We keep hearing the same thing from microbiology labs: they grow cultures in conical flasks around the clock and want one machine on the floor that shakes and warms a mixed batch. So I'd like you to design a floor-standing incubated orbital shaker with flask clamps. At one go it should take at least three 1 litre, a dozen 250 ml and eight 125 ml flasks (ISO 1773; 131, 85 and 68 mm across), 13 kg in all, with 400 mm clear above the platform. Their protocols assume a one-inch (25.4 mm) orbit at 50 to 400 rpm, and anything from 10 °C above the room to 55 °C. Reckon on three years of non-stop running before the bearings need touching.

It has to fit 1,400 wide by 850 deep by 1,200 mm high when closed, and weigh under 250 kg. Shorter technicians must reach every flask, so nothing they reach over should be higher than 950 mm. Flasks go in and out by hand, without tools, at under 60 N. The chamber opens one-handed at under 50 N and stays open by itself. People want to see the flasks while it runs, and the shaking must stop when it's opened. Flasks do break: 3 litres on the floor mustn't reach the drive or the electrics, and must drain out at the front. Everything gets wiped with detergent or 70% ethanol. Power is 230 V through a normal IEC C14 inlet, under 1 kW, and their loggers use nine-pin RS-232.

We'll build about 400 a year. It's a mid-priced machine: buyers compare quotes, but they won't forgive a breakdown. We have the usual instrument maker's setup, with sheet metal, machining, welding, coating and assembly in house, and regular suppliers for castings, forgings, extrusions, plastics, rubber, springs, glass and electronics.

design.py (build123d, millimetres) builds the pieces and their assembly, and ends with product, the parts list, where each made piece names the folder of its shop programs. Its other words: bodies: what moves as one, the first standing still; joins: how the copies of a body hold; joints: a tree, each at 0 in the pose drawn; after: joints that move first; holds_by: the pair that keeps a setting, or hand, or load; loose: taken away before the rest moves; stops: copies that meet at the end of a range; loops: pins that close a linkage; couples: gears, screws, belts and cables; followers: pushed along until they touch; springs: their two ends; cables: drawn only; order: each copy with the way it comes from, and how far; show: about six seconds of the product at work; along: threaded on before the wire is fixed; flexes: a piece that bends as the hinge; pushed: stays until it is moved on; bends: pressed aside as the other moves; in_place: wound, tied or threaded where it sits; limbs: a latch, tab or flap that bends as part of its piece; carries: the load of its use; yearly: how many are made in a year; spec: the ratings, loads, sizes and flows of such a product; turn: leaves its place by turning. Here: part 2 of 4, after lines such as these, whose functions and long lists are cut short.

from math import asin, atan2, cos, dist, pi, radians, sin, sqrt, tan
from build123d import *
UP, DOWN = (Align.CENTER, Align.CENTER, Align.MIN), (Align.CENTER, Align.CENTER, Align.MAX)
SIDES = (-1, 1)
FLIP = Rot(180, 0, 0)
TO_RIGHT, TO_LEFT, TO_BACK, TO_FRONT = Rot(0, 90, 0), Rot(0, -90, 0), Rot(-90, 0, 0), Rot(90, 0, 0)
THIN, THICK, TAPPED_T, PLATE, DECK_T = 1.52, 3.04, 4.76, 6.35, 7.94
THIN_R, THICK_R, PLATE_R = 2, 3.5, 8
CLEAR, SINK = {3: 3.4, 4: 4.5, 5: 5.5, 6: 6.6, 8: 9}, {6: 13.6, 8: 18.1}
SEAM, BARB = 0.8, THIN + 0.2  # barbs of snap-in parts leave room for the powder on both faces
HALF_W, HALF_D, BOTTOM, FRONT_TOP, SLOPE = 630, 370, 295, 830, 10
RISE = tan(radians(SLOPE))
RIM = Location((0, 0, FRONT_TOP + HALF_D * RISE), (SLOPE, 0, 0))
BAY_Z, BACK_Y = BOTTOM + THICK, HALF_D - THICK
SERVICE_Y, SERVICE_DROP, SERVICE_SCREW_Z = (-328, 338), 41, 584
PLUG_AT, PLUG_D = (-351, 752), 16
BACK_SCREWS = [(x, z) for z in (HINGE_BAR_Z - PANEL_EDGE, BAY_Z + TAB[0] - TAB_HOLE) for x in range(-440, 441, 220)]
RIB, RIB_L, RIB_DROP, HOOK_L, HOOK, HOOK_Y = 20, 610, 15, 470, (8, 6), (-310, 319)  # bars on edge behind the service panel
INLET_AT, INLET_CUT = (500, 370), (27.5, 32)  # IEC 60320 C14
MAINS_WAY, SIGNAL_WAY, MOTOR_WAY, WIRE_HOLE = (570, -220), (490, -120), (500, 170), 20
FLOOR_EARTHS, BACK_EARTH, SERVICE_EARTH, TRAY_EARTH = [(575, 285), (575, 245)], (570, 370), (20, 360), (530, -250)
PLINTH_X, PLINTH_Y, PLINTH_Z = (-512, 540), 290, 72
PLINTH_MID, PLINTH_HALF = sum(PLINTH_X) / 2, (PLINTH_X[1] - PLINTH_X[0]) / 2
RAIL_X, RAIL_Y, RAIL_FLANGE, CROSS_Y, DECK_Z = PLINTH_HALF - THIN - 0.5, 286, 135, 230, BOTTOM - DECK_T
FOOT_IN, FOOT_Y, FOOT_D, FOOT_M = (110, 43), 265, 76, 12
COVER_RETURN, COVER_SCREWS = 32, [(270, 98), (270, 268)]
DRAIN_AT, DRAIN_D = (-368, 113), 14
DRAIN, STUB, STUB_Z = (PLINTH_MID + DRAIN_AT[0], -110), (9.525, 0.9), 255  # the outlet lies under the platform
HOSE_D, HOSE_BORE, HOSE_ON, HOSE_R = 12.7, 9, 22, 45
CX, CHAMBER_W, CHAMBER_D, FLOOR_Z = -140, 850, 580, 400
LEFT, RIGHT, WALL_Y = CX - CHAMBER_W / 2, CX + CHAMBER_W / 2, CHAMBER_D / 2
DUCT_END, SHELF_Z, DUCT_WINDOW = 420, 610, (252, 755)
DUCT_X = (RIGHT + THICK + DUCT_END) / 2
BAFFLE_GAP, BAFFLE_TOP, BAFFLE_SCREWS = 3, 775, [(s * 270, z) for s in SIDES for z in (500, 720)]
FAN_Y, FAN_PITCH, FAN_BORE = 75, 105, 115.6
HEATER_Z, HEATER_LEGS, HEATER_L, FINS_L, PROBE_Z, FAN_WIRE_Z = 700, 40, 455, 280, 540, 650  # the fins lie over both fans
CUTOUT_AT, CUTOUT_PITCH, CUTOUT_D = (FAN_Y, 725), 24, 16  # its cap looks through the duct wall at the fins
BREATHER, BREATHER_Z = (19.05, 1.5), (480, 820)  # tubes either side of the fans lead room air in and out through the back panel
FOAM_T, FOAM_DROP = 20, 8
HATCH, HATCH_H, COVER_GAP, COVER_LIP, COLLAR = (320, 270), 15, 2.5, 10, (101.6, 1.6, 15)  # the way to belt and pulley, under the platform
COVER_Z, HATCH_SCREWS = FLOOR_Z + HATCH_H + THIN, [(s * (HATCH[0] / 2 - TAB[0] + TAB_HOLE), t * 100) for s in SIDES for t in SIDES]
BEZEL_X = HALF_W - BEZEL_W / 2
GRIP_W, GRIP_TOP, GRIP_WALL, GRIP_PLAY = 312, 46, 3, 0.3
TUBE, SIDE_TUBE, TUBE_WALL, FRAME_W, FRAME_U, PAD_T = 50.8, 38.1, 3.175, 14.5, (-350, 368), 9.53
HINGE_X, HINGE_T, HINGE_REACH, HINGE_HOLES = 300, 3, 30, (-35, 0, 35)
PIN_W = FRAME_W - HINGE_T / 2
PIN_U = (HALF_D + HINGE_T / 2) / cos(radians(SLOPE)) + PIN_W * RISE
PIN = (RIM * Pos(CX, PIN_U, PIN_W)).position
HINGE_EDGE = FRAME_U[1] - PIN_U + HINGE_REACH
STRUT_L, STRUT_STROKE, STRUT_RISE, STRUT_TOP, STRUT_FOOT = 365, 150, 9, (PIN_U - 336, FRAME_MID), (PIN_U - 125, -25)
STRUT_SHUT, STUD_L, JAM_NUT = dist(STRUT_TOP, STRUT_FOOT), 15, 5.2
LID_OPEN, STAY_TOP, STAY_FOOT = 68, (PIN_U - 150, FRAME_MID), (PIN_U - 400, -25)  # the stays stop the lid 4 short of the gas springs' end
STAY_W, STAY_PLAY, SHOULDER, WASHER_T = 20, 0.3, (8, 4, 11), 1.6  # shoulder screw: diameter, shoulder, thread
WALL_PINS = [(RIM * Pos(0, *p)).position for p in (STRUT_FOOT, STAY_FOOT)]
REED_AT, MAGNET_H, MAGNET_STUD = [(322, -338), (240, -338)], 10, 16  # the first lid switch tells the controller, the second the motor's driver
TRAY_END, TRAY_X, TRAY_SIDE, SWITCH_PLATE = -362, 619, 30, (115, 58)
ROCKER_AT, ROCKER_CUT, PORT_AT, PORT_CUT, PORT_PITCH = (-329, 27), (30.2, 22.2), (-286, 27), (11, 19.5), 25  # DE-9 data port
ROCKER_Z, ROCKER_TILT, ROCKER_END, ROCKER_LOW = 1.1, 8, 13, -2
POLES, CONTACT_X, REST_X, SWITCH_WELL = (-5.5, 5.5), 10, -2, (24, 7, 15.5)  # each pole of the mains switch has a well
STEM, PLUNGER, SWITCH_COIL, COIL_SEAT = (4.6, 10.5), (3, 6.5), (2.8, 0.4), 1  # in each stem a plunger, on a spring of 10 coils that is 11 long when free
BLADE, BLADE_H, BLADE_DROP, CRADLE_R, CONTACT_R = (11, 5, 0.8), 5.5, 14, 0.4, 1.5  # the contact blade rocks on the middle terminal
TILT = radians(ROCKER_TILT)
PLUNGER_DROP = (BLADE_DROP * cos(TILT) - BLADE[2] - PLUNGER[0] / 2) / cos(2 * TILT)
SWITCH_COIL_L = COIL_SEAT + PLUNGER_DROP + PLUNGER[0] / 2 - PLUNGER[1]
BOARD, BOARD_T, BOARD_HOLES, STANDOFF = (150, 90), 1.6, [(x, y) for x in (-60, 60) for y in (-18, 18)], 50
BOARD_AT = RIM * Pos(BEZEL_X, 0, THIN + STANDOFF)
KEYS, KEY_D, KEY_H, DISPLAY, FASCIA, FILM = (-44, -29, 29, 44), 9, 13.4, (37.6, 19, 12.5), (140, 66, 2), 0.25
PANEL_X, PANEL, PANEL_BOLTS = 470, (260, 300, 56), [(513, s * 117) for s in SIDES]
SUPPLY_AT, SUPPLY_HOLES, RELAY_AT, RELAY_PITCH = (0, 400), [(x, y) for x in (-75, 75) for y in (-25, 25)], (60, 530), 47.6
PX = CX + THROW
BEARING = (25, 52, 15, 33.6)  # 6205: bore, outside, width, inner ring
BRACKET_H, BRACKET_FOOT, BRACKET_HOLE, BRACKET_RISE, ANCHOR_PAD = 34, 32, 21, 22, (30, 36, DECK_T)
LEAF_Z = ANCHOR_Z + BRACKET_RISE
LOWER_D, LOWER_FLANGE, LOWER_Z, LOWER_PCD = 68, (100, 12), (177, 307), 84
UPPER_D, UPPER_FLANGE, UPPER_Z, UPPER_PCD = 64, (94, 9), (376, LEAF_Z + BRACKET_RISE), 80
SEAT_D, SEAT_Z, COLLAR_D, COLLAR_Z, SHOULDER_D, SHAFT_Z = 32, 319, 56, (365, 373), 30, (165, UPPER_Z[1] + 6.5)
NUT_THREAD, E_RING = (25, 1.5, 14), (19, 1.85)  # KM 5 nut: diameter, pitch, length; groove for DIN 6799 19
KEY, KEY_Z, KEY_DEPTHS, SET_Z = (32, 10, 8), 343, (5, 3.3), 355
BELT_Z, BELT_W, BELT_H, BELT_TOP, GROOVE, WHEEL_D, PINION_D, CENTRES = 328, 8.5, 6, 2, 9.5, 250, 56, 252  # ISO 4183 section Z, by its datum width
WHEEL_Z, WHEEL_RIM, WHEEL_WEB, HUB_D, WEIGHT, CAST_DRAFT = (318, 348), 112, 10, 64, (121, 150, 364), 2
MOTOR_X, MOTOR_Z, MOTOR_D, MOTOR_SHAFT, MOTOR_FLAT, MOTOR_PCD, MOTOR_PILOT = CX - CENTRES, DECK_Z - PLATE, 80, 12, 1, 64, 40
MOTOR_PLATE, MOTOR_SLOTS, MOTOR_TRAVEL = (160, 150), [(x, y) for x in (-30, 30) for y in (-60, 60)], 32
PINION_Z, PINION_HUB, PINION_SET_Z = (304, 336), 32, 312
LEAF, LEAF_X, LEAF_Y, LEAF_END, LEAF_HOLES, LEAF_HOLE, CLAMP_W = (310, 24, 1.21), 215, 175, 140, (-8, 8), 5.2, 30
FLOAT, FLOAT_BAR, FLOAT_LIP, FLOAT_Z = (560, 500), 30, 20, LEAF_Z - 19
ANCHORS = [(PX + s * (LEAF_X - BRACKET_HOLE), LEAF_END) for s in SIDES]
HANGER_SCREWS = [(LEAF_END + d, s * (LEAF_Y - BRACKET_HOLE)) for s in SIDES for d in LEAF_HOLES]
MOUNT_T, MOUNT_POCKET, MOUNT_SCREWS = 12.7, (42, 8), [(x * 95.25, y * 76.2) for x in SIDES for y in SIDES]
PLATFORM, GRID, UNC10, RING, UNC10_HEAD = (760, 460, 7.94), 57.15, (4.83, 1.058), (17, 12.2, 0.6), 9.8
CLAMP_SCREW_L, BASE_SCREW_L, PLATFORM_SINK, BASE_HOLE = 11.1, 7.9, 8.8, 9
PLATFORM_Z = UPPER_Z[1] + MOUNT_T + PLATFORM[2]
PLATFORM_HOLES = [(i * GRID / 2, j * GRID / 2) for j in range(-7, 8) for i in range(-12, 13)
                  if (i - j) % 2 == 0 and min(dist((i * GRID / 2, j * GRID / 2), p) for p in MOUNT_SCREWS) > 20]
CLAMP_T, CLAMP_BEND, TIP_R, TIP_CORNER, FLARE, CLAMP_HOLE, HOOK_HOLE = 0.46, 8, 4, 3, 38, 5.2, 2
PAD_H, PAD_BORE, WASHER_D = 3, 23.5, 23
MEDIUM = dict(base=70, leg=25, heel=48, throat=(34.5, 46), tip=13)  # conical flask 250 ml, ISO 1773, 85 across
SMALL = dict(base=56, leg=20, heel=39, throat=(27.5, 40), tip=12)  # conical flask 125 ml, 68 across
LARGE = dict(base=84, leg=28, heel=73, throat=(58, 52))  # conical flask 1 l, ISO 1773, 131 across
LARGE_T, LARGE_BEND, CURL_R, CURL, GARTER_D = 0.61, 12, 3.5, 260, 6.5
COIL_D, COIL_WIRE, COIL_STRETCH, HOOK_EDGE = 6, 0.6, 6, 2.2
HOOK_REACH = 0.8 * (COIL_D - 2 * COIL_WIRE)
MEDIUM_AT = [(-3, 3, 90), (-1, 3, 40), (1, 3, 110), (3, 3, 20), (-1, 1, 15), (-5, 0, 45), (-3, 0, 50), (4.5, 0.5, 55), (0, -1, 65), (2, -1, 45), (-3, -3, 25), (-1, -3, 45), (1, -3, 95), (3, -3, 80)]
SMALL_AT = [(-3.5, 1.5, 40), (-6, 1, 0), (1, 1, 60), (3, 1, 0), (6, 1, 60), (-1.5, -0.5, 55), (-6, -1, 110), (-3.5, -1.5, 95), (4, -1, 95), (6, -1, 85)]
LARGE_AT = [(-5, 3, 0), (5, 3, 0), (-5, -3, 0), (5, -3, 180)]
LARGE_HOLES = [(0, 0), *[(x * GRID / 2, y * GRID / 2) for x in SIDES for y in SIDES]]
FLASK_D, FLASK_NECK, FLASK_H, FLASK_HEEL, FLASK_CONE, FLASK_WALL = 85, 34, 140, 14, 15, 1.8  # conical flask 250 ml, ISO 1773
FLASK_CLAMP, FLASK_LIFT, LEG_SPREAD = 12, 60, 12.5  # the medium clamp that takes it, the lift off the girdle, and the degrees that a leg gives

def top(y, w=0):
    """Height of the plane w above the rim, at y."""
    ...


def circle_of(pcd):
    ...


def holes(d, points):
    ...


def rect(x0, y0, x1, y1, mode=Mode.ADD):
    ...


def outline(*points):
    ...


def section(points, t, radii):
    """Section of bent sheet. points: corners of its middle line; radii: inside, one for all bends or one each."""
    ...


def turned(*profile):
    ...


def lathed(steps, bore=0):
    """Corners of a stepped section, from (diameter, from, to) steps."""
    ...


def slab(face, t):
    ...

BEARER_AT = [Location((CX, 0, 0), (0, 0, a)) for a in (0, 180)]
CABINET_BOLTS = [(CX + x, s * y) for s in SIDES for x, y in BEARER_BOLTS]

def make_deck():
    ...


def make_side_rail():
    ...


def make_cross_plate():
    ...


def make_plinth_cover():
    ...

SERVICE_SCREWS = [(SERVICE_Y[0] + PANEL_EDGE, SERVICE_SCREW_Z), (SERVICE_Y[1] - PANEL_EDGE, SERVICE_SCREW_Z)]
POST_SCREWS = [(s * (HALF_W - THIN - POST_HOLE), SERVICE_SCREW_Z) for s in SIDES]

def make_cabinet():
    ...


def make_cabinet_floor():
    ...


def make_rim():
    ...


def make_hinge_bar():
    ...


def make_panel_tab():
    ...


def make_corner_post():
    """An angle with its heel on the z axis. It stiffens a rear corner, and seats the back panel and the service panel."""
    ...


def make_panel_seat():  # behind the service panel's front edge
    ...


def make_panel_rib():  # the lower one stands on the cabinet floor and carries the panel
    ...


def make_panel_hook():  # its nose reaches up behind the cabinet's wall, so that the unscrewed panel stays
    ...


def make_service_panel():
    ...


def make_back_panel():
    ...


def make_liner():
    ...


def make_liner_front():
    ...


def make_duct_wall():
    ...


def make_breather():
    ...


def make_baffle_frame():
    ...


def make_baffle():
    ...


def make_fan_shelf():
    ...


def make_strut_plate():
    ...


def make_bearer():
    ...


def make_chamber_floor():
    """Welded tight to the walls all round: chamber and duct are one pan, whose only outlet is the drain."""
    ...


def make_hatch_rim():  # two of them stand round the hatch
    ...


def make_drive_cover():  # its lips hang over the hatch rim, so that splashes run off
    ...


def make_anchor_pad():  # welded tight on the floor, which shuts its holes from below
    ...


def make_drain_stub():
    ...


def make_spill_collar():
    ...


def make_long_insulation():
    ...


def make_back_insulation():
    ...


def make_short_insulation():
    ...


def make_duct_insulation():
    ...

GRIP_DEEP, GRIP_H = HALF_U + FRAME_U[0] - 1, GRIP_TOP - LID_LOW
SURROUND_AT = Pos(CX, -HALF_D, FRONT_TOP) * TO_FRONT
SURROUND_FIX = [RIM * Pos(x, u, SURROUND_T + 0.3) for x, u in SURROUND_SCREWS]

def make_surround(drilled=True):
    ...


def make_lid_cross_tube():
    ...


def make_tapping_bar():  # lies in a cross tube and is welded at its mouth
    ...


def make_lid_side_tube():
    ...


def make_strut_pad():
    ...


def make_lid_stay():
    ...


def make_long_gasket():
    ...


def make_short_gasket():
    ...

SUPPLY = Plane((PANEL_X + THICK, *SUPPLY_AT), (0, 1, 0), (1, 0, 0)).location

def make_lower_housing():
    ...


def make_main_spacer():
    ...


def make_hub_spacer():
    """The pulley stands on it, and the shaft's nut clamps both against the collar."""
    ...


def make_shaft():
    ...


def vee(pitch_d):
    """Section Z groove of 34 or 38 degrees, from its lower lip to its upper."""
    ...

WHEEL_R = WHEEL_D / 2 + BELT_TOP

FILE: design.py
def make_pulley(stock=0):
    """With stock: the casting, before it is turned."""
    web, lean, (r, angle, high) = WHEEL_Z[0] + WHEEL_WEB, tan(radians(CAST_DRAFT)), WEIGHT
    low, hub_top = WHEEL_Z[0] - stock, COLLAR_Z[0] + stock
    with BuildPart() as pulley:
        add(turned((0, low), (WHEEL_R + 1.4 * stock, low), (WHEEL_R + stock, WHEEL_Z[1]), (WHEEL_RIM + 1, WHEEL_Z[1]), (WHEEL_RIM, web),
                   (HUB_D / 2 + (COLLAR_Z[0] - web) * lean, web), (HUB_D / 2 - stock * lean, hub_top), (0, hub_top)))
        with BuildSketch(Plane.XY.offset(web)) as sector:  # counterweight, opposite the throw
            with BuildLine():
                arc = CenterArc((0, 0), r, 180 - angle / 2, angle)
                Polyline(arc @ 1, (0, 0), arc @ 0)
            make_face()
            fillet(sector.vertices(), 12)
        extrude(amount=high - web, taper=CAST_DRAFT)
        fillet(pulley.faces().filter_by(Plane.XY).filter_by_position(Axis.Z, web - 1, web + 1).edges(), 3)
        if not stock:
            add(turned(*vee(WHEEL_D)), mode=Mode.SUBTRACT)
            with Locations((0, 0, hub_top)):
                Hole(SEAT_D / 2, hub_top - low)
            with Locations((SEAT_D / 2, 0, hub_top)):
                Box(2 * KEY_DEPTHS[1], KEY[1], hub_top - low, align=DOWN, mode=Mode.SUBTRACT)
            with Locations(Pos(0, 0, SET_Z) * TO_RIGHT):
                Cylinder(4, HUB_D, align=UP, mode=Mode.SUBTRACT)
    return pulley.part


PINION_R, PINION_LOW = PINION_D / 2 + BELT_TOP, 2 * BELT_Z - PINION_Z[1]


def make_motor_pulley():
    bore = MOTOR_SHAFT / 2
    with BuildPart() as pulley:
        add(turned((bore, PINION_Z[0]), (PINION_HUB / 2, PINION_Z[0]), (PINION_HUB / 2, PINION_LOW), (PINION_R, PINION_LOW), *vee(PINION_D), (PINION_R, PINION_Z[1]), (bore, PINION_Z[1])))
        with Locations(Pos(0, 0, PINION_SET_Z) * TO_LEFT):
            Cylinder(2.5, PINION_HUB, align=UP, mode=Mode.SUBTRACT)
    return pulley.part


def make_motor_plate():
    with BuildSketch() as plan:
        RectangleRounded(*MOTOR_PLATE, 8)
        holes(MOTOR_PILOT + 0.5, [(0, 0)])
        holes(CLEAR[5], circle_of(MOTOR_PCD))
        with Locations(*MOTOR_SLOTS):
            SlotCenterToCenter(MOTOR_TRAVEL, CLEAR[6], mode=Mode.SUBTRACT)
    return slab(plan.sketch, PLATE)


def leaf_holes(d, ends):
    holes(d, [(end + x, 0) for end in ends for x in LEAF_HOLES])


def make_leaf():
    with BuildSketch() as plan:
        RectangleRounded(*LEAF[:2], 2)
        leaf_holes(LEAF_HOLE, (-LEAF_END, LEAF_END))
    return slab(plan.sketch, LEAF[2])


def make_leaf_clamp():
    with BuildSketch() as plan:
        RectangleRounded(CLAMP_W, LEAF[1], 2)
        leaf_holes(LEAF_HOLE, (0,))
    return slab(plan.sketch, THICK)


def upright(foot, height, hole_z):
    """An angle with its upright's back on x = 0 and its foot toward +x, holed for a leaf."""
    with BuildPart() as angle:
        with BuildSketch(Plane.XZ):
            add(section([(THICK / 2, height), (THICK / 2, THICK / 2), (foot, THICK / 2)], THICK, THICK_R))
        extrude(amount=CLAMP_W / 2, both=True)
        with Locations(*[Pos(0, y, hole_z) * TO_RIGHT for y in LEAF_HOLES]):
            Cylinder(LEAF_HOLE / 2, THICK, align=UP, mode=Mode.SUBTRACT)
    return angle.part


def make_leaf_bracket():
    with BuildPart() as bracket:
        add(upright(BRACKET_FOOT, BRACKET_H, BRACKET_RISE))
        with Locations(*[(BRACKET_HOLE, y, 0) for y in LEAF_HOLES]):
            Hole(CLEAR[5] / 2)
    return bracket.part


def make_floating_frame():
    x, y, z = FLOAT[0] / 2 - FLOAT_BAR, FLOAT[1] / 2 - FLOAT_BAR, THICK / 2
    hole_z = LEAF_Z - FLOAT_Z
    with BuildPart() as frame:
        with BuildSketch(Plane.YZ):
            add(section([(z - FLOAT[1] / 2, FLOAT_LIP), (z - FLOAT[1] / 2, z), (FLOAT[1] / 2 - z, z), (FLOAT[1] / 2 - z, FLOAT_LIP)], THICK, THICK_R))
        extrude(amount=FLOAT[0] / 2, both=True)
        Box(2 * x, 2 * y, 4 * THICK, mode=Mode.SUBTRACT)
        for s in SIDES:
            with Locations(Location((s * (LEAF_X - THICK), -LEAF_END, 0), (0, 0, 90 - 90 * s))):
                add(upright(x - LEAF_X + THICK, hole_z + LEAF[1] / 2, hole_z))
            with Locations(Location((-LEAF_END, s * (LEAF_Y - THICK), 0), (0, 0, 90 * s))):
                add(upright(y - LEAF_Y + THICK, hole_z + LEAF[1] / 2, hole_z))
    return frame.part


def make_mounting_plate():
    x = LEAF_END + 20
    with BuildPart() as plate:
        with BuildSketch() as plan:
            add(outline((-120, -100), (90, -100), (110, -LEAF_Y), (x, -LEAF_Y), (x, LEAF_Y), (110, LEAF_Y), (90, 100), (-120, 100)))
            fillet(plan.vertices(), 10)
            holes(8, MOUNT_SCREWS)
            holes(5, HANGER_SCREWS)
        extrude(amount=MOUNT_T)
        Cylinder(MOUNT_POCKET[0] / 2, MOUNT_POCKET[1], align=UP, mode=Mode.SUBTRACT)  # blind, so that the plate roofs the bearings
        with Locations(*[(x, y, MOUNT_T) for x, y in circle_of(UPPER_PCD)]):
            CounterSinkHole(CLEAR[6] / 2, SINK[6] / 2, counter_sink_angle=90)
    return plate.part


# ---------------------------------------------------------------- platform and clamps

def make_platform():
    with BuildPart() as platform:
        with BuildSketch():
            RectangleRounded(*PLATFORM[:2], 4)
        extrude(amount=-PLATFORM[2])
        with Locations(*PLATFORM_HOLES):
            CounterSinkHole(UNC10[0] / 2, PLATFORM_SINK / 2, PLATFORM[2], 90)
        with BuildSketch(), Locations(*PLATFORM_HOLES):
            Circle(RING[0] / 2)
            Circle(RING[1] / 2, mode=Mode.SUBTRACT)
        extrude(amount=-RING[2], mode=Mode.SUBTRACT)
        with Locations(*MOUNT_SCREWS):
            CounterSinkHole(CLEAR[8] / 2, SINK[8] / 2, counter_sink_angle=90)
    return platform.part


def along_tip(size, reach):
    return size["throat"][0] + reach * sin(radians(FLARE)), size["throat"][1] + reach * cos(radians(FLARE))


def hook_holes(size):
    r, z = along_tip(size, size["tip"] - 4)
    return [Vector(r, s * (size["leg"] / 2 - HOOK_EDGE), z) for s in SIDES]


def three_leg_clamp(size):
    with BuildPart() as leg:
        with BuildSketch(Plane.XZ):
            add(section([(size["base"] / 4, CLAMP_T / 2), (size["heel"], CLAMP_T / 2), size["throat"], along_tip(size, size["tip"])], CLAMP_T, [CLAMP_BEND, TIP_R]))
        extrude(amount=size["leg"] / 2, both=True)
        fillet(leg.faces().sort_by(Axis.Z)[-1].edges().sort_by(SortBy.LENGTH)[:2], TIP_CORNER)
        with Locations(*[Location(p, (0, FLARE - 90, 0)) for p in hook_holes(size)]):
            Cylinder(HOOK_HOLE / 2, 2, mode=Mode.SUBTRACT)
    with BuildPart() as clamp:
        Cylinder(size["base"] / 2 - 4, CLAMP_T, align=UP)
        with PolarLocations(0, 3):
            add(leg.part)
        Hole(CLAMP_HOLE / 2)
    return clamp.part


def make_medium_clamp():
    return three_leg_clamp(MEDIUM)


def make_small_clamp():
    return three_leg_clamp(SMALL)


def pad(size):
    return turned(*lathed([(size["base"], 0, PAD_H)], PAD_BORE))


def make_medium_pad():
    return pad(MEDIUM)


def make_small_pad():
    return pad(SMALL)


def girdle_ends(size):
    """The crowns of a spring's two hooks, in the tips of neighbouring legs."""
    a, b = hook_holes(size)[1], hook_holes(size)[0].rotate(Axis.Z, 120)
    play = (b - a).normalized() * COIL_WIRE / 2
    return a + play, b - play


def girdle_spring(size):
    length, r = dist(*girdle_ends(size)), (COIL_D - COIL_WIRE) / 2
    with BuildPart() as spring:
        add(turned(*lathed([(COIL_D, HOOK_REACH, length - HOOK_REACH)], COIL_D - 2 * COIL_WIRE)))
        with Locations(*[Pos(0, 0, z) * TO_FRONT for z in (COIL_D / 2, length - COIL_D / 2)]):
            Torus(r, COIL_WIRE / 2)
    return spring.part


def make_medium_spring():
    return girdle_spring(MEDIUM)


def make_small_spring():
    return girdle_spring(SMALL)


LARGE_LEAN = atan2(LARGE["heel"] - LARGE["throat"][0], LARGE["throat"][1] - LARGE_T / 2)
CURL_AT = Vector(LARGE["throat"]) + Vector(cos(LARGE_LEAN), sin(LARGE_LEAN)) * (CURL_R + LARGE_T / 2)


def make_large_clamp():
    with BuildPart() as leg:
        with BuildSketch(Plane.XZ):
            add(section([(LARGE["base"] / 4, LARGE_T / 2), (LARGE["heel"], LARGE_T / 2), LARGE["throat"]], LARGE_T, LARGE_BEND))
        extrude(amount=LARGE["leg"] / 2, both=True)
        revolve(leg.faces().sort_by(Axis.Z)[-1], Axis((CURL_AT.X, 0, CURL_AT.Y), (0, 1, 0)), CURL)
    with BuildPart() as clamp:
        with BuildSketch() as base:
            Rectangle(LARGE["base"], LARGE["base"])
            chamfer(base.vertices(), LARGE["leg"] / sqrt(2))
        extrude(amount=LARGE_T)
        with PolarLocations(0, 4, 45):
            add(leg.part)
        with Locations(*[(x, y, LARGE_T) for x, y in LARGE_HOLES]):  # the heads lie flush, and the flask stands on the base
            CounterSinkHole(BASE_HOLE / 2, UNC10_HEAD / 2, LARGE_T, 90)
    return clamp.part


# ---------------------------------------------------------------- bought parts

HEADS = {"pan": {2.9: (5.5, 2.4), 3: (5.6, 2.4), 4: (8, 3.1), 4.2: (8, 3.4), 5: (9.5, 3.7), 6: (12, 4.6)}, "cap": {5: (8.5, 5), 6: (10, 6), 8: (13, 8)}, "flat": {UNC10[0]: (UNC10_HEAD, 0), 6: (13.44, 0), 8: (17.92, 0)}, "set": {5: (5, 0), 8: (8, 0)}}


def make_screw(head, d, length):
    across, high = HEADS[head][d]
    crown = {"pan": [(across / 2, 0), (across / 2, high / 2), (across * 0.3, high)], "cap": [(across / 2, 0), (across / 2, high)], "flat": [(across / 2, 0)], "set": []}[head]
    with BuildPart() as screw:
        add(turned((0, -length), (d / 2, -length), (d / 2, (d - across) / 2 * (head == "flat")), *crown, (0, high)))
        with BuildSketch(Plane.XY.offset(high)):
            if head == "pan" or d == UNC10[0]:
                Rectangle(d * 0.9, d * 0.2)
                Rectangle(d * 0.2, d * 0.9)
            else:
                RegularPolygon(d * (0.25 if head == "set" else 0.33), 6, major_radius=False)
        extrude(amount=-d * 0.4, mode=Mode.SUBTRACT)
    return screw.part


def make_nut(d, flats, high, sides=6):
    with BuildSketch() as plan:
        RegularPolygon(flats / 2, sides, major_radius=False, rotation=45 * (sides == 4))
        holes(d, [(0, 0)])
    return slab(plan.sketch, high)


def make_lock_nut(d, flats, high, collar):
    return make_nut(d, flats, high) + make_ring(d, flats - 0.5, collar)


def make_shoulder_screw():
    d, shoulder, threaded = SHOULDER
    with BuildPart() as screw:
        add(turned(*lathed([(6, -threaded, 0), (d, 0, shoulder), (13, shoulder, shoulder + 5.5)])))
        with BuildSketch(Plane.XY.offset(shoulder + 5.5)):
            RegularPolygon(2, 6, major_radius=False)
        extrude(amount=-3.3, mode=Mode.SUBTRACT)
    return screw.part


WELD_STUD_M = 5  # thread, major diameter
WELD_STUD_PITCH = 0.8  # thread pitch
WELD_STUD_L = 12  # length from the sheet, flange included
WELD_STUD_FLANGE = 6.5  # flange diameter
WELD_STUD_H = 1  # flange thickness, 0.7 to 1.4


def make_weld_stud_stud():
    up = (Align.CENTER, Align.CENTER, Align.MIN)
    with BuildPart() as stud:
        Cylinder(WELD_STUD_FLANGE / 2, WELD_STUD_H, align=up)
        chamfer(stud.edges().group_by(Axis.Z)[-1], 0.25 * WELD_STUD_H)
        Cylinder(WELD_STUD_M / 2 - 0.33 * WELD_STUD_PITCH, 2, align=up)  # plain neck, where the rolled thread runs out
        with Locations((0, 0, 2)):
            Cylinder(WELD_STUD_M / 2, WELD_STUD_L - 2, align=up)  # the thread, at its major diameter
        chamfer(stud.edges().group_by(Axis.Z)[-1], 0.6 * WELD_STUD_PITCH)
    return stud.part


def make_ring(bore, outside, high):
    return turned(*lathed([(outside, 0, high)], bore))


def make_clamp_washer():
    bore, sink = CLAMP_HOLE / 2, UNC10_HEAD / 2
    return turned((bore, 0), (WASHER_D / 2, 0), (WASHER_D / 2, PAD_H), (sink, PAD_H), (bore, PAD_H - sink + bore))


def make_shaft_nut():
    with BuildPart() as nut:
        add(turned((NUT_THREAD[0] / 2, 0), (16, 0), (19, 1.7), (19, 9), (NUT_THREAD[0] / 2, 9)))
        with PolarLocations(19, 4):
            Box(4, 5, 9, align=UP, mode=Mode.SUBTRACT)
    return nut.part


def make_drain_hose():
    with BuildPart() as hose:
        with BuildLine(Plane.YZ) as path:
            FilletPolyline((DRAIN[1], STUB_Z + HOSE_ON), (DRAIN[1], DRAIN_AT[1]), (-PLINTH_Y, DRAIN_AT[1]), radius=HOSE_R)
        with BuildSketch(Plane.XY.offset(STUB_Z + HOSE_ON)), Locations((0, DRAIN[1])):
            Circle(HOSE_D / 2)
            Circle(HOSE_BORE / 2, mode=Mode.SUBTRACT)
        sweep(path=path.wire())
    return hose.part


def make_hose_clip():
    with BuildPart() as clip:
        add(make_ring(HOSE_D, HOSE_D + 1.4, 7))
        with Locations((HOSE_D / 2 + 0.3, 0, 0)):
            Box(4, 6, 7, align=(Align.MIN, Align.CENTER, Align.MIN))
    return clip.part


def make_clip(bore, outside, t, mouth):
    with BuildSketch() as plan:
        Circle(outside / 2)
        holes(bore, [(0, 0)])
        rect(0, -mouth / 2, outside, mouth / 2, Mode.SUBTRACT)
    return slab(plan.sketch, t)


def make_foot():
    with BuildPart() as foot:
        add(turned((0, 0), (FOOT_D / 2, 0), (FOOT_D / 2, 6), (FOOT_D / 2 - 4, 10), (13, 16), (11, 22), (FOOT_M / 2, 22), (FOOT_M / 2, 100), (0, 100)))
        with BuildSketch(Plane.XY.offset(22)):
            RegularPolygon(8, 6, major_radius=False)
        extrude(amount=8)
    return foot.part


def make_garter():
    half, r = LARGE["leg"] / 2 + 0.5, CURL_AT.X
    with BuildPart() as garter:
        with BuildLine() as path:
            for k in range(4):
                a, b, c = (Vector(r, y, CURL_AT.Y).rotate(Axis.Z, 45 + 90 * k + turn) for y, turn in ((-half, 0), (half, 0), (-half, 90)))
                Line(a, b)
                TangentArc(b, c, tangent=b - a)
        with BuildSketch(Plane(path.line.edges()[0] @ 0, z_dir=path.line.edges()[0] % 0)):
            Circle(GARTER_D / 2)
        sweep(path=path.wire())
        with Locations((r + half * (sqrt(2) - 1), 0, CURL_AT.Y)):  # the joiner
            Cylinder(4.5, GARTER_D + 3)
    return garter.part


def make_belt():
    a = asin((WHEEL_D - PINION_D) / 2 / CENTRES)
    big, small = Vector(-sin(a), cos(a)) * WHEEL_D / 2, Vector(-CENTRES, 0) + Vector(-sin(a), cos(a)) * PINION_D / 2
    wide, narrow = (BELT_W / 2 + rise * tan(radians(20)) for rise in (BELT_TOP, BELT_TOP - BELT_H))
    with BuildPart() as belt:
        with BuildLine() as path:
            ThreePointArc(big, (WHEEL_D / 2, 0), (big.X, -big.Y))
            Line((big.X, -big.Y), (small.X, -small.Y))
            ThreePointArc((small.X, -small.Y), (-CENTRES - PINION_D / 2, 0), small)
            Line(small, big)
        with BuildSketch(Plane(big, x_dir=big, z_dir=(cos(a), sin(a), 0))):
            add(outline((BELT_TOP, -wide), (BELT_TOP, wide), (BELT_TOP - BELT_H, narrow), (BELT_TOP - BELT_H, -narrow)))
        sweep(path=path.wire())
    return belt.part


def make_motor():
    with BuildPart() as motor:
        add(turned(*lathed([(MOTOR_D, -110, 0), (MOTOR_PILOT, 0, 2)])))
        with Locations(*circle_of(MOTOR_PCD)):
            Cylinder(2.5, 10, align=DOWN, mode=Mode.SUBTRACT)
        with Locations((0, 0, -40)):
            Cylinder(MOTOR_SHAFT / 2 + 0.03, 42, align=UP, mode=Mode.SUBTRACT)
    return motor.part


def make_motor_shaft():
    with BuildPart() as shaft:
        add(turned(*lathed([(MOTOR_SHAFT, -40, 52)])))
        with Locations((MOTOR_FLAT - MOTOR_SHAFT / 2, 0, 52)):
            Box(MOTOR_SHAFT, MOTOR_SHAFT, 28, align=(Align.MAX, Align.CENTER, Align.MAX), mode=Mode.SUBTRACT)
    return shaft.part


def make_hinge_leaf(knuckles):
    """The pin runs along x, the leaf lies toward -y."""
    with BuildPart() as leaf:
        with BuildSketch(Plane.XY.offset(-HINGE_T / 2)):
            rect(-50, -HINGE_REACH - 10, 50, -5)
            for x in knuckles:
                rect(x - 9.9, -5, x + 9.9, 0)
            holes(CLEAR[5], [(x, -HINGE_REACH) for x in HINGE_HOLES])
        extrude(amount=HINGE_T)
        with Locations(*[Pos(x, 0) * TO_RIGHT for x in knuckles]):
            Cylinder(4.5, 19.8)
        with Locations(TO_RIGHT):
            Cylinder(2.5, 99.8) if len(knuckles) == 3 else Cylinder(2.53, 100, mode=Mode.SUBTRACT)
    return leaf.part


def make_ball_stud():
    with BuildPart() as stud:
        with BuildSketch():
            RegularPolygon(4, 6, major_radius=False)
        extrude(amount=3)
        add(turned(*lathed([(6, -STUD_L, 0), (4.3, 0, STRUT_RISE)])))
        with Locations((0, 0, STRUT_RISE)):
            Sphere(4)
    return stud.part


def strut_half(barrel):
    """A ball socket on the origin, and a barrel of (diameter, from, to) steps along x."""
    with BuildPart() as half:
        with Locations((0, 0, 1.6)):
            Cylinder(6.5, 8)
        with Locations(TO_RIGHT):
            add(turned(*lathed([(8, 5, 16), *barrel])))
        Sphere(4.1, mode=Mode.SUBTRACT)
    return half.part


def make_strut_tube():
    with BuildPart() as tube:
        add(strut_half([(15, 16, STRUT_STROKE + 46)]))
        with Locations(TO_RIGHT):
            add(turned(*lathed([(12, 22, STRUT_STROKE + 30), (6.1, STRUT_STROKE + 30, STRUT_STROKE + 46)])), mode=Mode.SUBTRACT)
    return tube.part

def make_strut_rod():
    piston = STRUT_L - STRUT_STROKE - 30
    return strut_half([(6, 16, piston), (11.9, piston, piston + 6)])


def make_fan_frame():
    with BuildPart() as frame:
        with BuildSketch():
            RectangleRounded(120, 120, 6)
            holes(FAN_BORE, [(0, 0)])
            holes(4.3, circle_of(FAN_PITCH * sqrt(2)))
        extrude(amount=25)
        with Locations((0, 0, 25)):
            Cylinder(21, 3, align=DOWN)
            Cylinder(2, 20, align=DOWN)
            for turn in (0, 90):
                Box(118, 4, 3, rotation=(0, 0, turn), align=DOWN)
    return frame.part


def make_fan_rotor():
    with BuildPart() as rotor:
        add(make_ring(4.06, 42, 20))
        with Locations((0, 0, 10)), PolarLocations(37, 7):
            Box(36, 24, 1.5, rotation=(40, 0, 0))
    return rotor.part


def make_heater():
    with BuildPart() as heater:
        with BuildLine(Plane.XZ) as path:
            FilletPolyline((-HEATER_LEGS / 2, 0), (-HEATER_LEGS / 2, HEATER_L), (HEATER_LEGS / 2, HEATER_L), (HEATER_LEGS / 2, 0), radius=HEATER_LEGS / 2 - 1)
        with BuildSketch(), Locations((-HEATER_LEGS / 2, 0)):
            Circle(4.25)
        sweep(path=path.wire())
        with GridLocations(HEATER_LEGS, 0, 2, 1):
            add(turned(*lathed([(3, -34, -25), (7.5, -25, -15), (14, -15, 0), (24, 0, 5)])))
            add(turned(*lathed([(24, WALL_Y - FINS_L / 2, WALL_Y + FINS_L / 2)])))
    return heater.part


def make_cutout():
    with BuildPart() as cutout:
        with BuildSketch():
            SlotOverall(CUTOUT_PITCH + 8, CUTOUT_D + 4)
            holes(CLEAR[3], [(s * CUTOUT_PITCH / 2, 0) for s in SIDES])
        extrude(amount=0.7)
        add(turned(*lathed([(CUTOUT_D, -5, 11)])))
        with GridLocations(0, 12, 1, 2):
            Box(6.3, 0.8, 20, align=UP)
    return cutout.part


def make_supply():
    with BuildPart() as supply:
        Box(215, 115, 30, align=UP)
        with Locations((107.5, 0, 17)):
            Box(34, 115, 13, align=UP, mode=Mode.SUBTRACT)
        with Locations((99, -11.75, 17)), GridLocations(0, 9.5, 1, 9):
            Cylinder(3.3, 2.5, align=UP)
        with Locations(*SUPPLY_HOLES):
            Cylinder(2, 4, align=UP, mode=Mode.SUBTRACT)
    return supply.part


def make_relay():
    with BuildPart() as relay:
        Box(60, 45, 23, align=UP)
        with GridLocations(RELAY_PITCH, 0, 2, 1):
            Hole(CLEAR[4] / 2)
            with Locations((0, 0, 3)):
                Box(13, 12, 20, align=UP, mode=Mode.SUBTRACT)
    return relay.part


def snap_in(flange, cut, depth, tabs):
    """A panel part: its flange on z = 0, its body and two barbs through the cut-out, its tabs behind."""
    with BuildPart() as part:
        Box(*flange, align=UP)
        Box(cut[0] - 0.3, cut[1] - 0.3, depth, align=DOWN)
        with Locations((0, 0, -BARB)):
            Box(cut[0] + 1, 8, 3, align=DOWN)
        with Locations(*[(x, y, -depth) for x, y in tabs]):
            Box(0.8, 6.3, 8, align=DOWN)
    return part.part


ROCKER_TABS, INLET_TABS = [(x, y) for x in (0, CONTACT_X) for y in POLES], [(-7, 3), (7, 3), (0, 7)]


def make_inlet():
    with BuildPart() as inlet:
        add(snap_in((31, 36, 3), INLET_CUT, 24, INLET_TABS))
        with Locations((0, 5, 3)):
            Box(24.6, 16.6, 16.5, align=DOWN, mode=Mode.SUBTRACT)
        with Locations(*[(x, y, -13.5) for x, y in INLET_TABS]):
            Box(2, 4, 15, align=UP)
    return inlet.part


def make_mains_connector():
    with BuildPart() as connector:
        with Locations((0, 5, 3)):
            Box(24.6, 16.6, 16.5, align=DOWN)
            Box(28, 22, 18, align=UP)
        with Locations(Pos(0, -6, 12) * TO_FRONT):
            Cone(8, 5, 30, align=UP)
        with Locations(*[(x, y, -13.5) for x, y in INLET_TABS]):
            Box(1.94, 3.94, 15, align=UP, mode=Mode.SUBTRACT)
    return connector.part


def round_nosed(d, length):
    """A pin that points down, with the centre of its nose on the origin."""
    with BuildPart() as pin:
        Cylinder(d / 2, length - d / 2, align=UP)
        Sphere(d / 2)
    return pin.part


def make_rocker_housing():
    cradle = SWITCH_WELL[2] + ROCKER_Z - BLADE_DROP
    with BuildPart() as switch:
        add(snap_in((32, 25, 2.2), ROCKER_CUT, 17, ROCKER_TABS))
        with Locations((0, 0, ROCKER_Z - ROCKER_END * sin(TILT) + ROCKER_LOW * cos(TILT))):  # the rocker's ends stop on this floor
            Box(27.9, 20.5, 10, align=UP, mode=Mode.SUBTRACT)
        with Locations(Pos(0, 0, ROCKER_Z) * TO_FRONT):
            Cylinder(0.65, 21.4, mode=Mode.SUBTRACT)
        with Locations(*[(0, y, -SWITCH_WELL[2]) for y in POLES]):  # in each well a cradle, a fixed contact and a rest for the open blade
            Box(*SWITCH_WELL, align=UP, mode=Mode.SUBTRACT)
            Box(2 * CRADLE_R, SWITCH_WELL[1], cradle, align=UP)
            with Locations(Pos(0, 0, cradle) * TO_FRONT):
                Cylinder(CRADLE_R, SWITCH_WELL[1])
            for x, underside in ((CONTACT_X, BLADE_H - BLADE[2] / 2), (REST_X, 0)):
                high = cradle + (underside - CONTACT_R - abs(x) * sin(TILT)) / cos(TILT)
                with Locations(Pos(x, 0, high) * FLIP):
                    add(round_nosed(2 * CONTACT_R, high + CONTACT_R))
    return switch.part


def make_rocker():
    with BuildPart() as rocker:
        with BuildSketch(Plane.XZ):
            add(outline((0, 2.5), (ROCKER_END, 4.5), (ROCKER_END, ROCKER_LOW), (-ROCKER_END, ROCKER_LOW), (-ROCKER_END, 4.5)))
        extrude(amount=10.1, both=True)
        with Locations(TO_FRONT):
            Cylinder(0.6, 21.3)
        with Locations(*[(0, y) for y in POLES]):  # stems
            Box(STEM[0], STEM[0], STEM[1], align=DOWN)
            with Locations((0, 0, COIL_SEAT)):
                Cylinder(PLUNGER[0] / 2 + 0.05, COIL_SEAT + STEM[1], align=DOWN, mode=Mode.SUBTRACT)
    return rocker.part


def make_contact_blade():
    """It tips over once the plunger has passed the cradle; the stem pushes the sides of its dip, should the contact stick."""
    reach, wide, t = BLADE
    x = STEM[0] / 2 * cos(2 * TILT) + STEM[1] * sin(2 * TILT) - BLADE_DROP * sin(TILT) + t / 2 + 0.02
    with BuildPart() as blade:
        with BuildSketch(Plane.XZ):
            add(section([(-x, BLADE_H), (-x, t / 2), (x, t / 2), (x, BLADE_H), (reach, BLADE_H)], t, 0.65))
            Circle(CRADLE_R, mode=Mode.SUBTRACT)
        extrude(amount=wide / 2, both=True)
    return blade.part


def make_switch_spring():
    return make_ring(SWITCH_COIL[0] - 2 * SWITCH_COIL[1], SWITCH_COIL[0], SWITCH_COIL_L)


def make_data_port():
    with BuildPart() as port:
        add(snap_in((12.5, PORT_PITCH + 6, 1), PORT_CUT, 8, [(0, 0)]))
        with BuildSketch(Plane.XY.offset(1)) as shell:
            Trapezoid(17, 8, 80, rotation=90)
            fillet(shell.vertices(), 2)
        extrude(amount=5)
        with Locations((0, 0, 1)), GridLocations(0, PORT_PITCH, 1, 2):
            add(make_nut(2.8, 4.8, 5))
    return port.part


def make_key_switch():
    with BuildPart() as switch:
        Box(12, 12, 4, align=UP)
        with Locations((0, 0, 1)):
            Cylinder(3.55, 3, align=UP, mode=Mode.SUBTRACT)
    return switch.part


def make_grommet(hole, bore, t):
    return turned(*lathed([(hole + 3, -t - 2, -t), (hole, -t, 0), (hole + 4, 0, 2)], bore))


def make_plug():
    return turned((0, -9), (7.4, -9), (8.4, -3), (8.4, -BARB), (7.95, -BARB), (7.95, 0), (10, 0), (10, 1.2), (0, 1.5))


def flask_body(inset):
    lean, heel, neck = radians(FLASK_CONE), FLASK_HEEL - inset, FLASK_NECK / 2 - inset
    corner = FLASK_D / 2 - FLASK_HEEL + heel * tan(pi / 4 + lean / 2)
    with BuildPart() as body:
        with BuildSketch(Plane.XZ) as profile:
            add(outline((0, inset), (corner, inset), (neck, inset + (corner - neck) / tan(lean)), (neck, FLASK_H), (0, FLASK_H)))
            fillet([v for v in profile.vertices() if v.X > 1 and v.Y < FLASK_H - 1], heel)
        revolve()
    return body.part


def make_flask():
    with BuildPart() as flask:
        add(flask_body(0))
        add(flask_body(FLASK_WALL), mode=Mode.SUBTRACT)
        fillet(flask.edges().group_by(Axis.Z)[-1], 0.4 * FLASK_WALL)
    return flask.part


# ---------------------------------------------------------------- places

def facing_x(x):
    return Plane.YZ.offset(x).location


def facing_y(y):
    """A sheet drawn in x and z, with its thickness in front of y."""
    return Plane.XZ.offset(-y).location


def on_platform(places):
    return [Location((PX + i * GRID, j * GRID, PLATFORM_Z), (0, 0, turn)) for i, j, turn in places]


def girdle(size, places):
    a, b = girdle_ends(size)
    through = Vector(cos(radians(FLARE)), 0, -sin(radians(FLARE))).cross(b - a).cross(b - a)  # the hooks stand across the tips
    return [at * Rot(0, 0, turn) * Plane(a, through, b - a).location for at in on_platform(places) for turn in (0, 120, 240)]


def pivots(end, other, rise):
    """An end of the two gas springs or stays, rise off the side walls, with x toward the other end and z into the chamber."""
    return [RIM * Plane((CX + s * (CHAMBER_W / 2 - rise), *end), (0, other[0] - end[0], other[1] - end[1]), (-s, 0, 0)).location for s in SIDES]


LID, BEZEL = RIM * Pos(CX, 0), RIM * Pos(BEZEL_X, 0)
FEET = [(PLINTH_MID + s * (RAIL_X - x), t * FOOT_Y) for s, x in zip(SIDES, FOOT_IN) for t in SIDES]
COVERS = [Location((PLINTH_MID, 0, 0), (0, 0, a)) for a in (0, 180)]
LEAVES = [*[Plane((PX + s * LEAF_X, 0, LEAF_Z), (0, 1, 0), (s, 0, 0)).location for s in SIDES], *[Plane((PX, s * LEAF_Y, LEAF_Z), (-1, 0, 0), (0, s, 0)).location for s in SIDES]]
LEAF_CLAMPS = [at * Pos(s * LEAF_END, 0, LEAF[2]) for at in LEAVES for s in SIDES]
LID_HINGES = [LID * Pos(s * HINGE_X, PIN_U, PIN_W) for s in SIDES]
BACK_HINGES = [Pos(PIN + Vector(s * HINGE_X, 0)) * TO_FRONT for s in SIDES]
STRUT_TOPS, STRUT_FEET = pivots(STRUT_TOP, STRUT_FOOT, JAM_NUT + STRUT_RISE), pivots(STRUT_FOOT, STRUT_TOP, JAM_NUT + STRUT_RISE)
STAY_TOPS, STAY_FEET = pivots(STAY_TOP, STAY_FOOT, WASHER_T), pivots(STAY_FOOT, STAY_TOP, WASHER_T)
CATCHES = [LID * Pos(s * HINGE_X, FRAME_U[0] + HINGE_EDGE) for s in SIDES]
FANS = [Pos(DUCT_X, s * FAN_Y, SHELF_Z) for s in SIDES]
HEATER, PROBE = Pos(DUCT_X, WALL_Y, HEATER_Z) * TO_FRONT, Pos(DUCT_X, WALL_Y + THIN, PROBE_Z) * TO_BACK
CUTOUT, INLET = facing_x(DUCT_END + THIN) * Pos(CUTOUT_AT), Plane((INLET_AT[0], BACK_Y + THIN, INLET_AT[1]), (-1, 0, 0), (0, 1, 0)).location
ROCKER, PORT = (RIM * facing_x(TRAY_X) * Pos(at) for at in (ROCKER_AT, PORT_AT))
ROCKER_OFF = ROCKER * Pos(0, 0, ROCKER_Z) * Rot(0, ROCKER_TILT, 0)
PLUNGERS, SWITCH_COILS = ([ROCKER_OFF * Pos(0, y, z) for y in POLES] for z in (-PLUNGER_DROP, COIL_SEAT - SWITCH_COIL_L))
BLADES = [ROCKER * Pos(0, y, ROCKER_Z - BLADE_DROP) * Rot(0, -ROCKER_TILT, 0) for y in POLES]
GRIP_AT = LID * Plane((0, FRAME_U[0] - GRIP_DEEP, GRIP_TOP), (-1, 0, 0), (0, -1, 0)).location
THREE_LEGS = on_platform(MEDIUM_AT + SMALL_AT)
LEGS = [THREE_LEGS[FLASK_CLAMP - 1] * Rot(0, 0, turn) for turn in (0, 120, 240)]
GIRDLE_MID = (sum(girdle_ends(MEDIUM), Vector()) / 2).rotate(Axis.Z, -60)
FLASK_Z = GIRDLE_MID.Z - FLASK_HEEL + sqrt((FLASK_HEEL + COIL_D / 2) ** 2 - (GIRDLE_MID.X - FLASK_D / 2 + FLASK_HEEL) ** 2)
FLASK, FLASK_SEATED = LEGS[0] * Pos(0, 0, FLASK_Z), CLAMP_T + PAD_H - FLASK_Z
BASE_SCREWS = [at * Pos(x, y, LARGE_T) for at in on_platform(LARGE_AT) for x, y in LARGE_HOLES]
SUPPLY_SCREWS = [SUPPLY * Pos(x, y, -THICK) * FLIP for x, y in SUPPLY_HOLES]
EARTHS = [*[Pos(*p, BAY_Z) for p in FLOOR_EARTHS], facing_y(BACK_Y) * Pos(BACK_EARTH), Pos(HALF_W - THIN, *SERVICE_EARTH) * TO_LEFT, RIM * Pos(*TRAY_EARTH, THIN)]
PANEL_TOP = Pos(HALF_W - THIN, 0, top(0) - SERVICE_DROP - SEAM)
RIBS = [Pos(HALF_W - THIN, sum(SERVICE_Y) / 2, BAY_Z), PANEL_TOP * Rot(SLOPE, 0, 0) * Pos(0, sum(SERVICE_Y) / 2, -RIB_DROP)]
HOOKS = [PANEL_TOP * Pos(0, y + THICK / 2, y * RISE) * TO_FRONT for y in HOOK_Y]
BOARD_TOP = BOARD_AT * Pos(0, 0, BOARD_T)

if __name__ == "__main__":
    side_rail, cross_plate, plinth_cover, foot, panel_tab, bearer = make_side_rail(), make_cross_plate(), make_plinth_cover(), make_foot(), make_panel_tab(), make_bearer()
    long_gasket, short_gasket, corner_post, panel_rib, panel_hook = make_long_gasket(), make_short_gasket(), make_corner_post(), make_panel_rib(), make_panel_hook()
    breather, hatch_rim, anchor_pad = make_breather(), make_hatch_rim(), make_anchor_pad()
    leaf, leaf_clamp, leaf_bracket, cross_tube, side_tube, strut_pad = make_leaf(), make_leaf_clamp(), make_leaf_bracket(), make_lid_cross_tube(), make_lid_side_tube(), make_strut_pad()
    medium_clamp, small_clamp, large_clamp, medium_pad, small_pad = make_medium_clamp(), make_small_clamp(), make_large_clamp(), make_medium_pad(), make_small_pad()
    medium_spring, small_spring, garter, clamp_washer = make_medium_spring(), make_small_spring(), make_garter(), make_clamp_washer()
    inner_ring, outer_ring = make_ring(BEARING[0], BEARING[3], BEARING[2]), make_ring(BEARING[3] + 0.1, *BEARING[1:3])
    fixed_leaf, moving_leaf, ball_stud, strut_tube, strut_rod = make_hinge_leaf((-40, 0, 40)), make_hinge_leaf((-20, 20)), make_ball_stud(), make_strut_tube(), make_strut_rod()
    fan_frame, fan_rotor, key_switch, key_cap = make_fan_frame(), make_fan_rotor(), make_key_switch(), turned(*lathed([(7, 1.3, 4.5), (KEY_D, 4.5, KEY_H)]))
    catch, standoff, grommet = turned(*lathed([(10, 0, MAGNET_H), (5, MAGNET_H, MAGNET_H + MAGNET_STUD)])), make_nut(3, 5.5, STANDOFF), make_grommet(WIRE_HOLE, 15, THICK)
    strut_plate, tapping_bar, lid_stay, shoulder_screw, earth_stud = make_strut_plate(), make_tapping_bar(), make_lid_stay(), make_shoulder_screw(), make_weld_stud_stud()
    foot_nut, heater_nut, jam_nut, thin_nut = make_nut(FOOT_M, 18, 10.8), make_nut(14, 21, 7), make_nut(6, 10, JAM_NUT), make_nut(5, 8, 2.5)
    weld_nut5, weld_nut6, weld_nut8 = make_nut(5, 9, 4.2, 4), make_nut(6, 10, 5, 4), make_nut(8, 14, 6.5, 4)
    lock_nut4, lock_nut5, washer5, washer6 = make_lock_nut(4, 7, 3.2, 5), make_lock_nut(5, 8, 4.7, 6.2), make_ring(5.3, 10, 1), make_ring(6.4, 12, WASHER_T)
    relay_screw, hinge_screw, leaf_screw, anchor_screw = (make_screw(*size) for size in (("pan", 4, 12), ("pan", 5, 12), ("pan", 5, 16), ("cap", 5, 10)))
    pan3, pan4, pan5, pan6, fan_screw, supply_screw = (make_screw("pan", *size) for size in ((3, 6), (4, 8), (5, 10), (6, 10), (4, 30), (4, 6)))
    cap5, cap6, cap8, housing_bolt, cabinet_bolt = (make_screw("cap", *size) for size in ((5, 12), (6, 16), (8, 16), (8, 20), (8, 25)))
    flat6, flat8, clamp_screw, base_screw = (make_screw("flat", *size) for size in ((6, 20), (8, 20), (UNC10[0], CLAMP_SCREW_L), (UNC10[0], BASE_SCREW_L)))
    tapping, small_tapping, earth_terminal = make_screw("pan", 4.2, 9.5), make_screw("pan", 2.9, 6.5), make_ring(5.3, 10, 1)
    plunger, switch_spring, contact_blade = round_nosed(*PLUNGER), make_switch_spring(), make_contact_blade()
    main_z, crank_z = ((z[0], z[1] - BEARING[2]) for z in (LOWER_Z, UPPER_Z))
    assembly = Compound(children=[
        Pos(0, 0, DECK_Z) * make_deck(),  # Deck-1
        *[at * Pos(-RAIL_X, 0) * side_rail for at in COVERS],  # Side rail
        *[Pos(PLINTH_MID, 0) * facing_y(s * CROSS_Y + THICK / 2) * cross_plate for s in SIDES],  # Cross plate
        *[at * plinth_cover for at in COVERS],  # Plinth cover
        *[Pos(PLINTH_MID + s * PLINTH_HALF, t * y, z) * Rot(0, 90 * s, 0) * pan5 for s in SIDES for t in SIDES for y, z in COVER_SCREWS],  # Cover screw
        *[Pos(p) * foot for p in FEET],  # Foot
        *[Pos(*p, PLINTH_Z) * FLIP * foot_nut for p in FEET],  # Foot nut
        Location() * make_cabinet(),  # Cabinet-1
        Pos(0, 0, BOTTOM) * make_cabinet_floor(),  # Cabinet floor-1
        RIM * Pos(0, 0, -THIN) * make_rim(),  # Rim-1
        facing_y(HALF_D) * make_hinge_bar(),  # Hinge bar-1
        *[at * Pos(x, -HINGE_REACH, HINGE_T / 2 + THICK) * weld_nut5 for at in BACK_HINGES for x in HINGE_HOLES],  # Hinge nut
        *[Pos(s * (HALF_W - THIN), BACK_Y, SERVICE_SCREW_Z) * Rot(0, 90 - 90 * s, 0) * corner_post for s in SIDES],  # Corner post
        facing_x(HALF_W - THIN - THICK) * make_panel_seat(),  # Panel seat-1
        *[facing_y(BACK_Y) * Location((x, z), 90 if z > FLOOR_Z else -90) * panel_tab for x, z in BACK_SCREWS],  # Panel tab
        facing_x(HALF_W - THIN) * make_service_panel(),  # Service panel-1
        *[at * panel_rib for at in RIBS],  # Panel rib
        *[at * panel_hook for at in HOOKS],  # Panel hook
        facing_y(BACK_Y + THIN) * make_back_panel(),  # Back panel-1
        *[facing_x(HALF_W) * Pos(p) * pan4 for p in SERVICE_SCREWS],  # Panel screw
        *[Pos(x, BACK_Y + THIN, z) * TO_BACK * pan4 for x, z in BACK_SCREWS + POST_SCREWS],  # Panel screw
        facing_x(HALF_W) * Pos(PLUG_AT) * make_plug(),  # Hole plug-1
        SURROUND_AT * make_surround(),  # Handle surround-1
        *[at * tapping for at in SURROUND_FIX],  # Surround screw
        Location() * make_liner(),  # Liner-1
        facing_y(-WALL_Y) * make_liner_front(),  # Liner front-1
        facing_x(DUCT_END) * make_duct_wall(),  # Duct wall-1
        *[Pos(DUCT_X, WALL_Y, z) * TO_BACK * breather for z in BREATHER_Z],  # Breather tube
        facing_x(RIGHT) * make_baffle_frame(),  # Baffle frame-1
        facing_x(RIGHT - THIN) * make_baffle(),  # Baffle-1
        *[Pos(RIGHT - THIN, y, z) * TO_LEFT * pan6 for y, z in BAFFLE_SCREWS],  # Baffle screw
        *[Pos(RIGHT + THICK, y, z) * TO_RIGHT * weld_nut6 for y, z in BAFFLE_SCREWS],  # Baffle nut
        Pos(DUCT_X, 0, SHELF_Z - TAPPED_T) * make_fan_shelf(),  # Fan shelf-1
        *[facing_x(x) * Location((p.Y, p.Z), SLOPE) * strut_plate for x in (LEFT - THIN - PLATE, RIGHT + THICK) for p in WALL_PINS],  # Strut plate
        facing_y(-WALL_Y - THIN) * make_long_insulation(),  # Long insulation-1
        facing_y(WALL_Y + THIN + FOAM_T) * make_back_insulation(),  # Back insulation-1
        facing_x(LEFT - THIN - FOAM_T) * make_short_insulation(),  # Short insulation-1
        facing_x(DUCT_END + THIN) * make_duct_insulation(),  # Duct insulation-1
        *[at * bearer for at in BEARER_AT],  # Bearer
        *[Pos(x, y, BAY_Z + THICK) * weld_nut8 for x, y in CABINET_BOLTS],  # Bearer nut
        *[Pos(x, y, DECK_Z) * FLIP * cabinet_bolt for x, y in CABINET_BOLTS],  # Cabinet bolt
        *[Pos(x, y, BAY_Z + THICK) * cap8 for x, y in PANEL_BOLTS],  # Deck bolt
        Pos(0, 0, FLOOR_Z - THIN) * make_chamber_floor(),  # Chamber floor-1
        *[at * Pos(0, 0, FLOOR_Z) * hatch_rim for at in BEARER_AT],  # Hatch rim
        *[Location((CX + x, y, FLOOR_Z + HATCH_H - TAPPED_T), (0, 0, 180 * (x < 0))) * panel_tab for x, y in HATCH_SCREWS],  # Hatch tab
        *[Pos(*p, FLOOR_Z) * anchor_pad for p in ANCHORS],  # Anchor pad
        Pos(*DRAIN, STUB_Z) * make_drain_stub(),  # Drain stub-1
        Pos(DRAIN[0], 0) * make_drain_hose(),  # Drain hose-1
        Pos(*DRAIN, STUB_Z + 8) * make_hose_clip(),  # Hose clip-1
        Pos(DRAIN[0], -PLINTH_Y, DRAIN_AT[1]) * TO_FRONT * turned(*lathed([(STUB[0], -15, 0), (DRAIN_D + 2, 0, 4)])),  # Drain plug-1
        Pos(CX, 0, COVER_Z) * make_drive_cover(),  # Drive cover-1
        Pos(CX, 0, COVER_Z) * make_spill_collar(),  # Spill collar-1
        *[Pos(CX + x, y, COVER_Z) * pan4 for x, y in HATCH_SCREWS],  # Hatch screw
        Pos(CX, 0) * make_lower_housing(),  # Lower housing-1
        *[Pos(CX + x, y, LOWER_Z[1]) * housing_bolt for x, y in circle_of(LOWER_PCD)],  # Housing bolt
        *[Pos(CX, 0, z) * inner_ring for z in main_z],  # Main bearing inner
        *[Pos(CX, 0, z) * outer_ring for z in main_z],  # Main bearing outer
        Pos(CX, 0) * make_shaft(),  # Eccentric shaft-1
        Pos(CX, 0, LOWER_Z[0] + BEARING[2]) * make_main_spacer(),  # Main spacer-1
        Pos(CX, 0, LOWER_Z[1]) * make_hub_spacer(),  # Hub spacer-1
        Pos(CX, 0, LOWER_Z[0]) * FLIP * make_shaft_nut(),  # Shaft nut-1
        facing_x(CX + SEAT_D / 2 - KEY_DEPTHS[0]) * Pos(0, KEY_Z) * slab(SlotOverall(*KEY[:2], rotation=90), KEY[2]),  # Shaft key-1
        Pos(CX, 0) * make_pulley(),  # Counterweighted pulley-1
        Pos(CX + SEAT_D / 2 - KEY_DEPTHS[0] + KEY[2] + 12, 0, SET_Z) * TO_RIGHT * make_screw("set", 8, 12),  # Hub set screw-1
        Pos(CX, 0, BELT_Z) * make_belt(),  # Belt-1
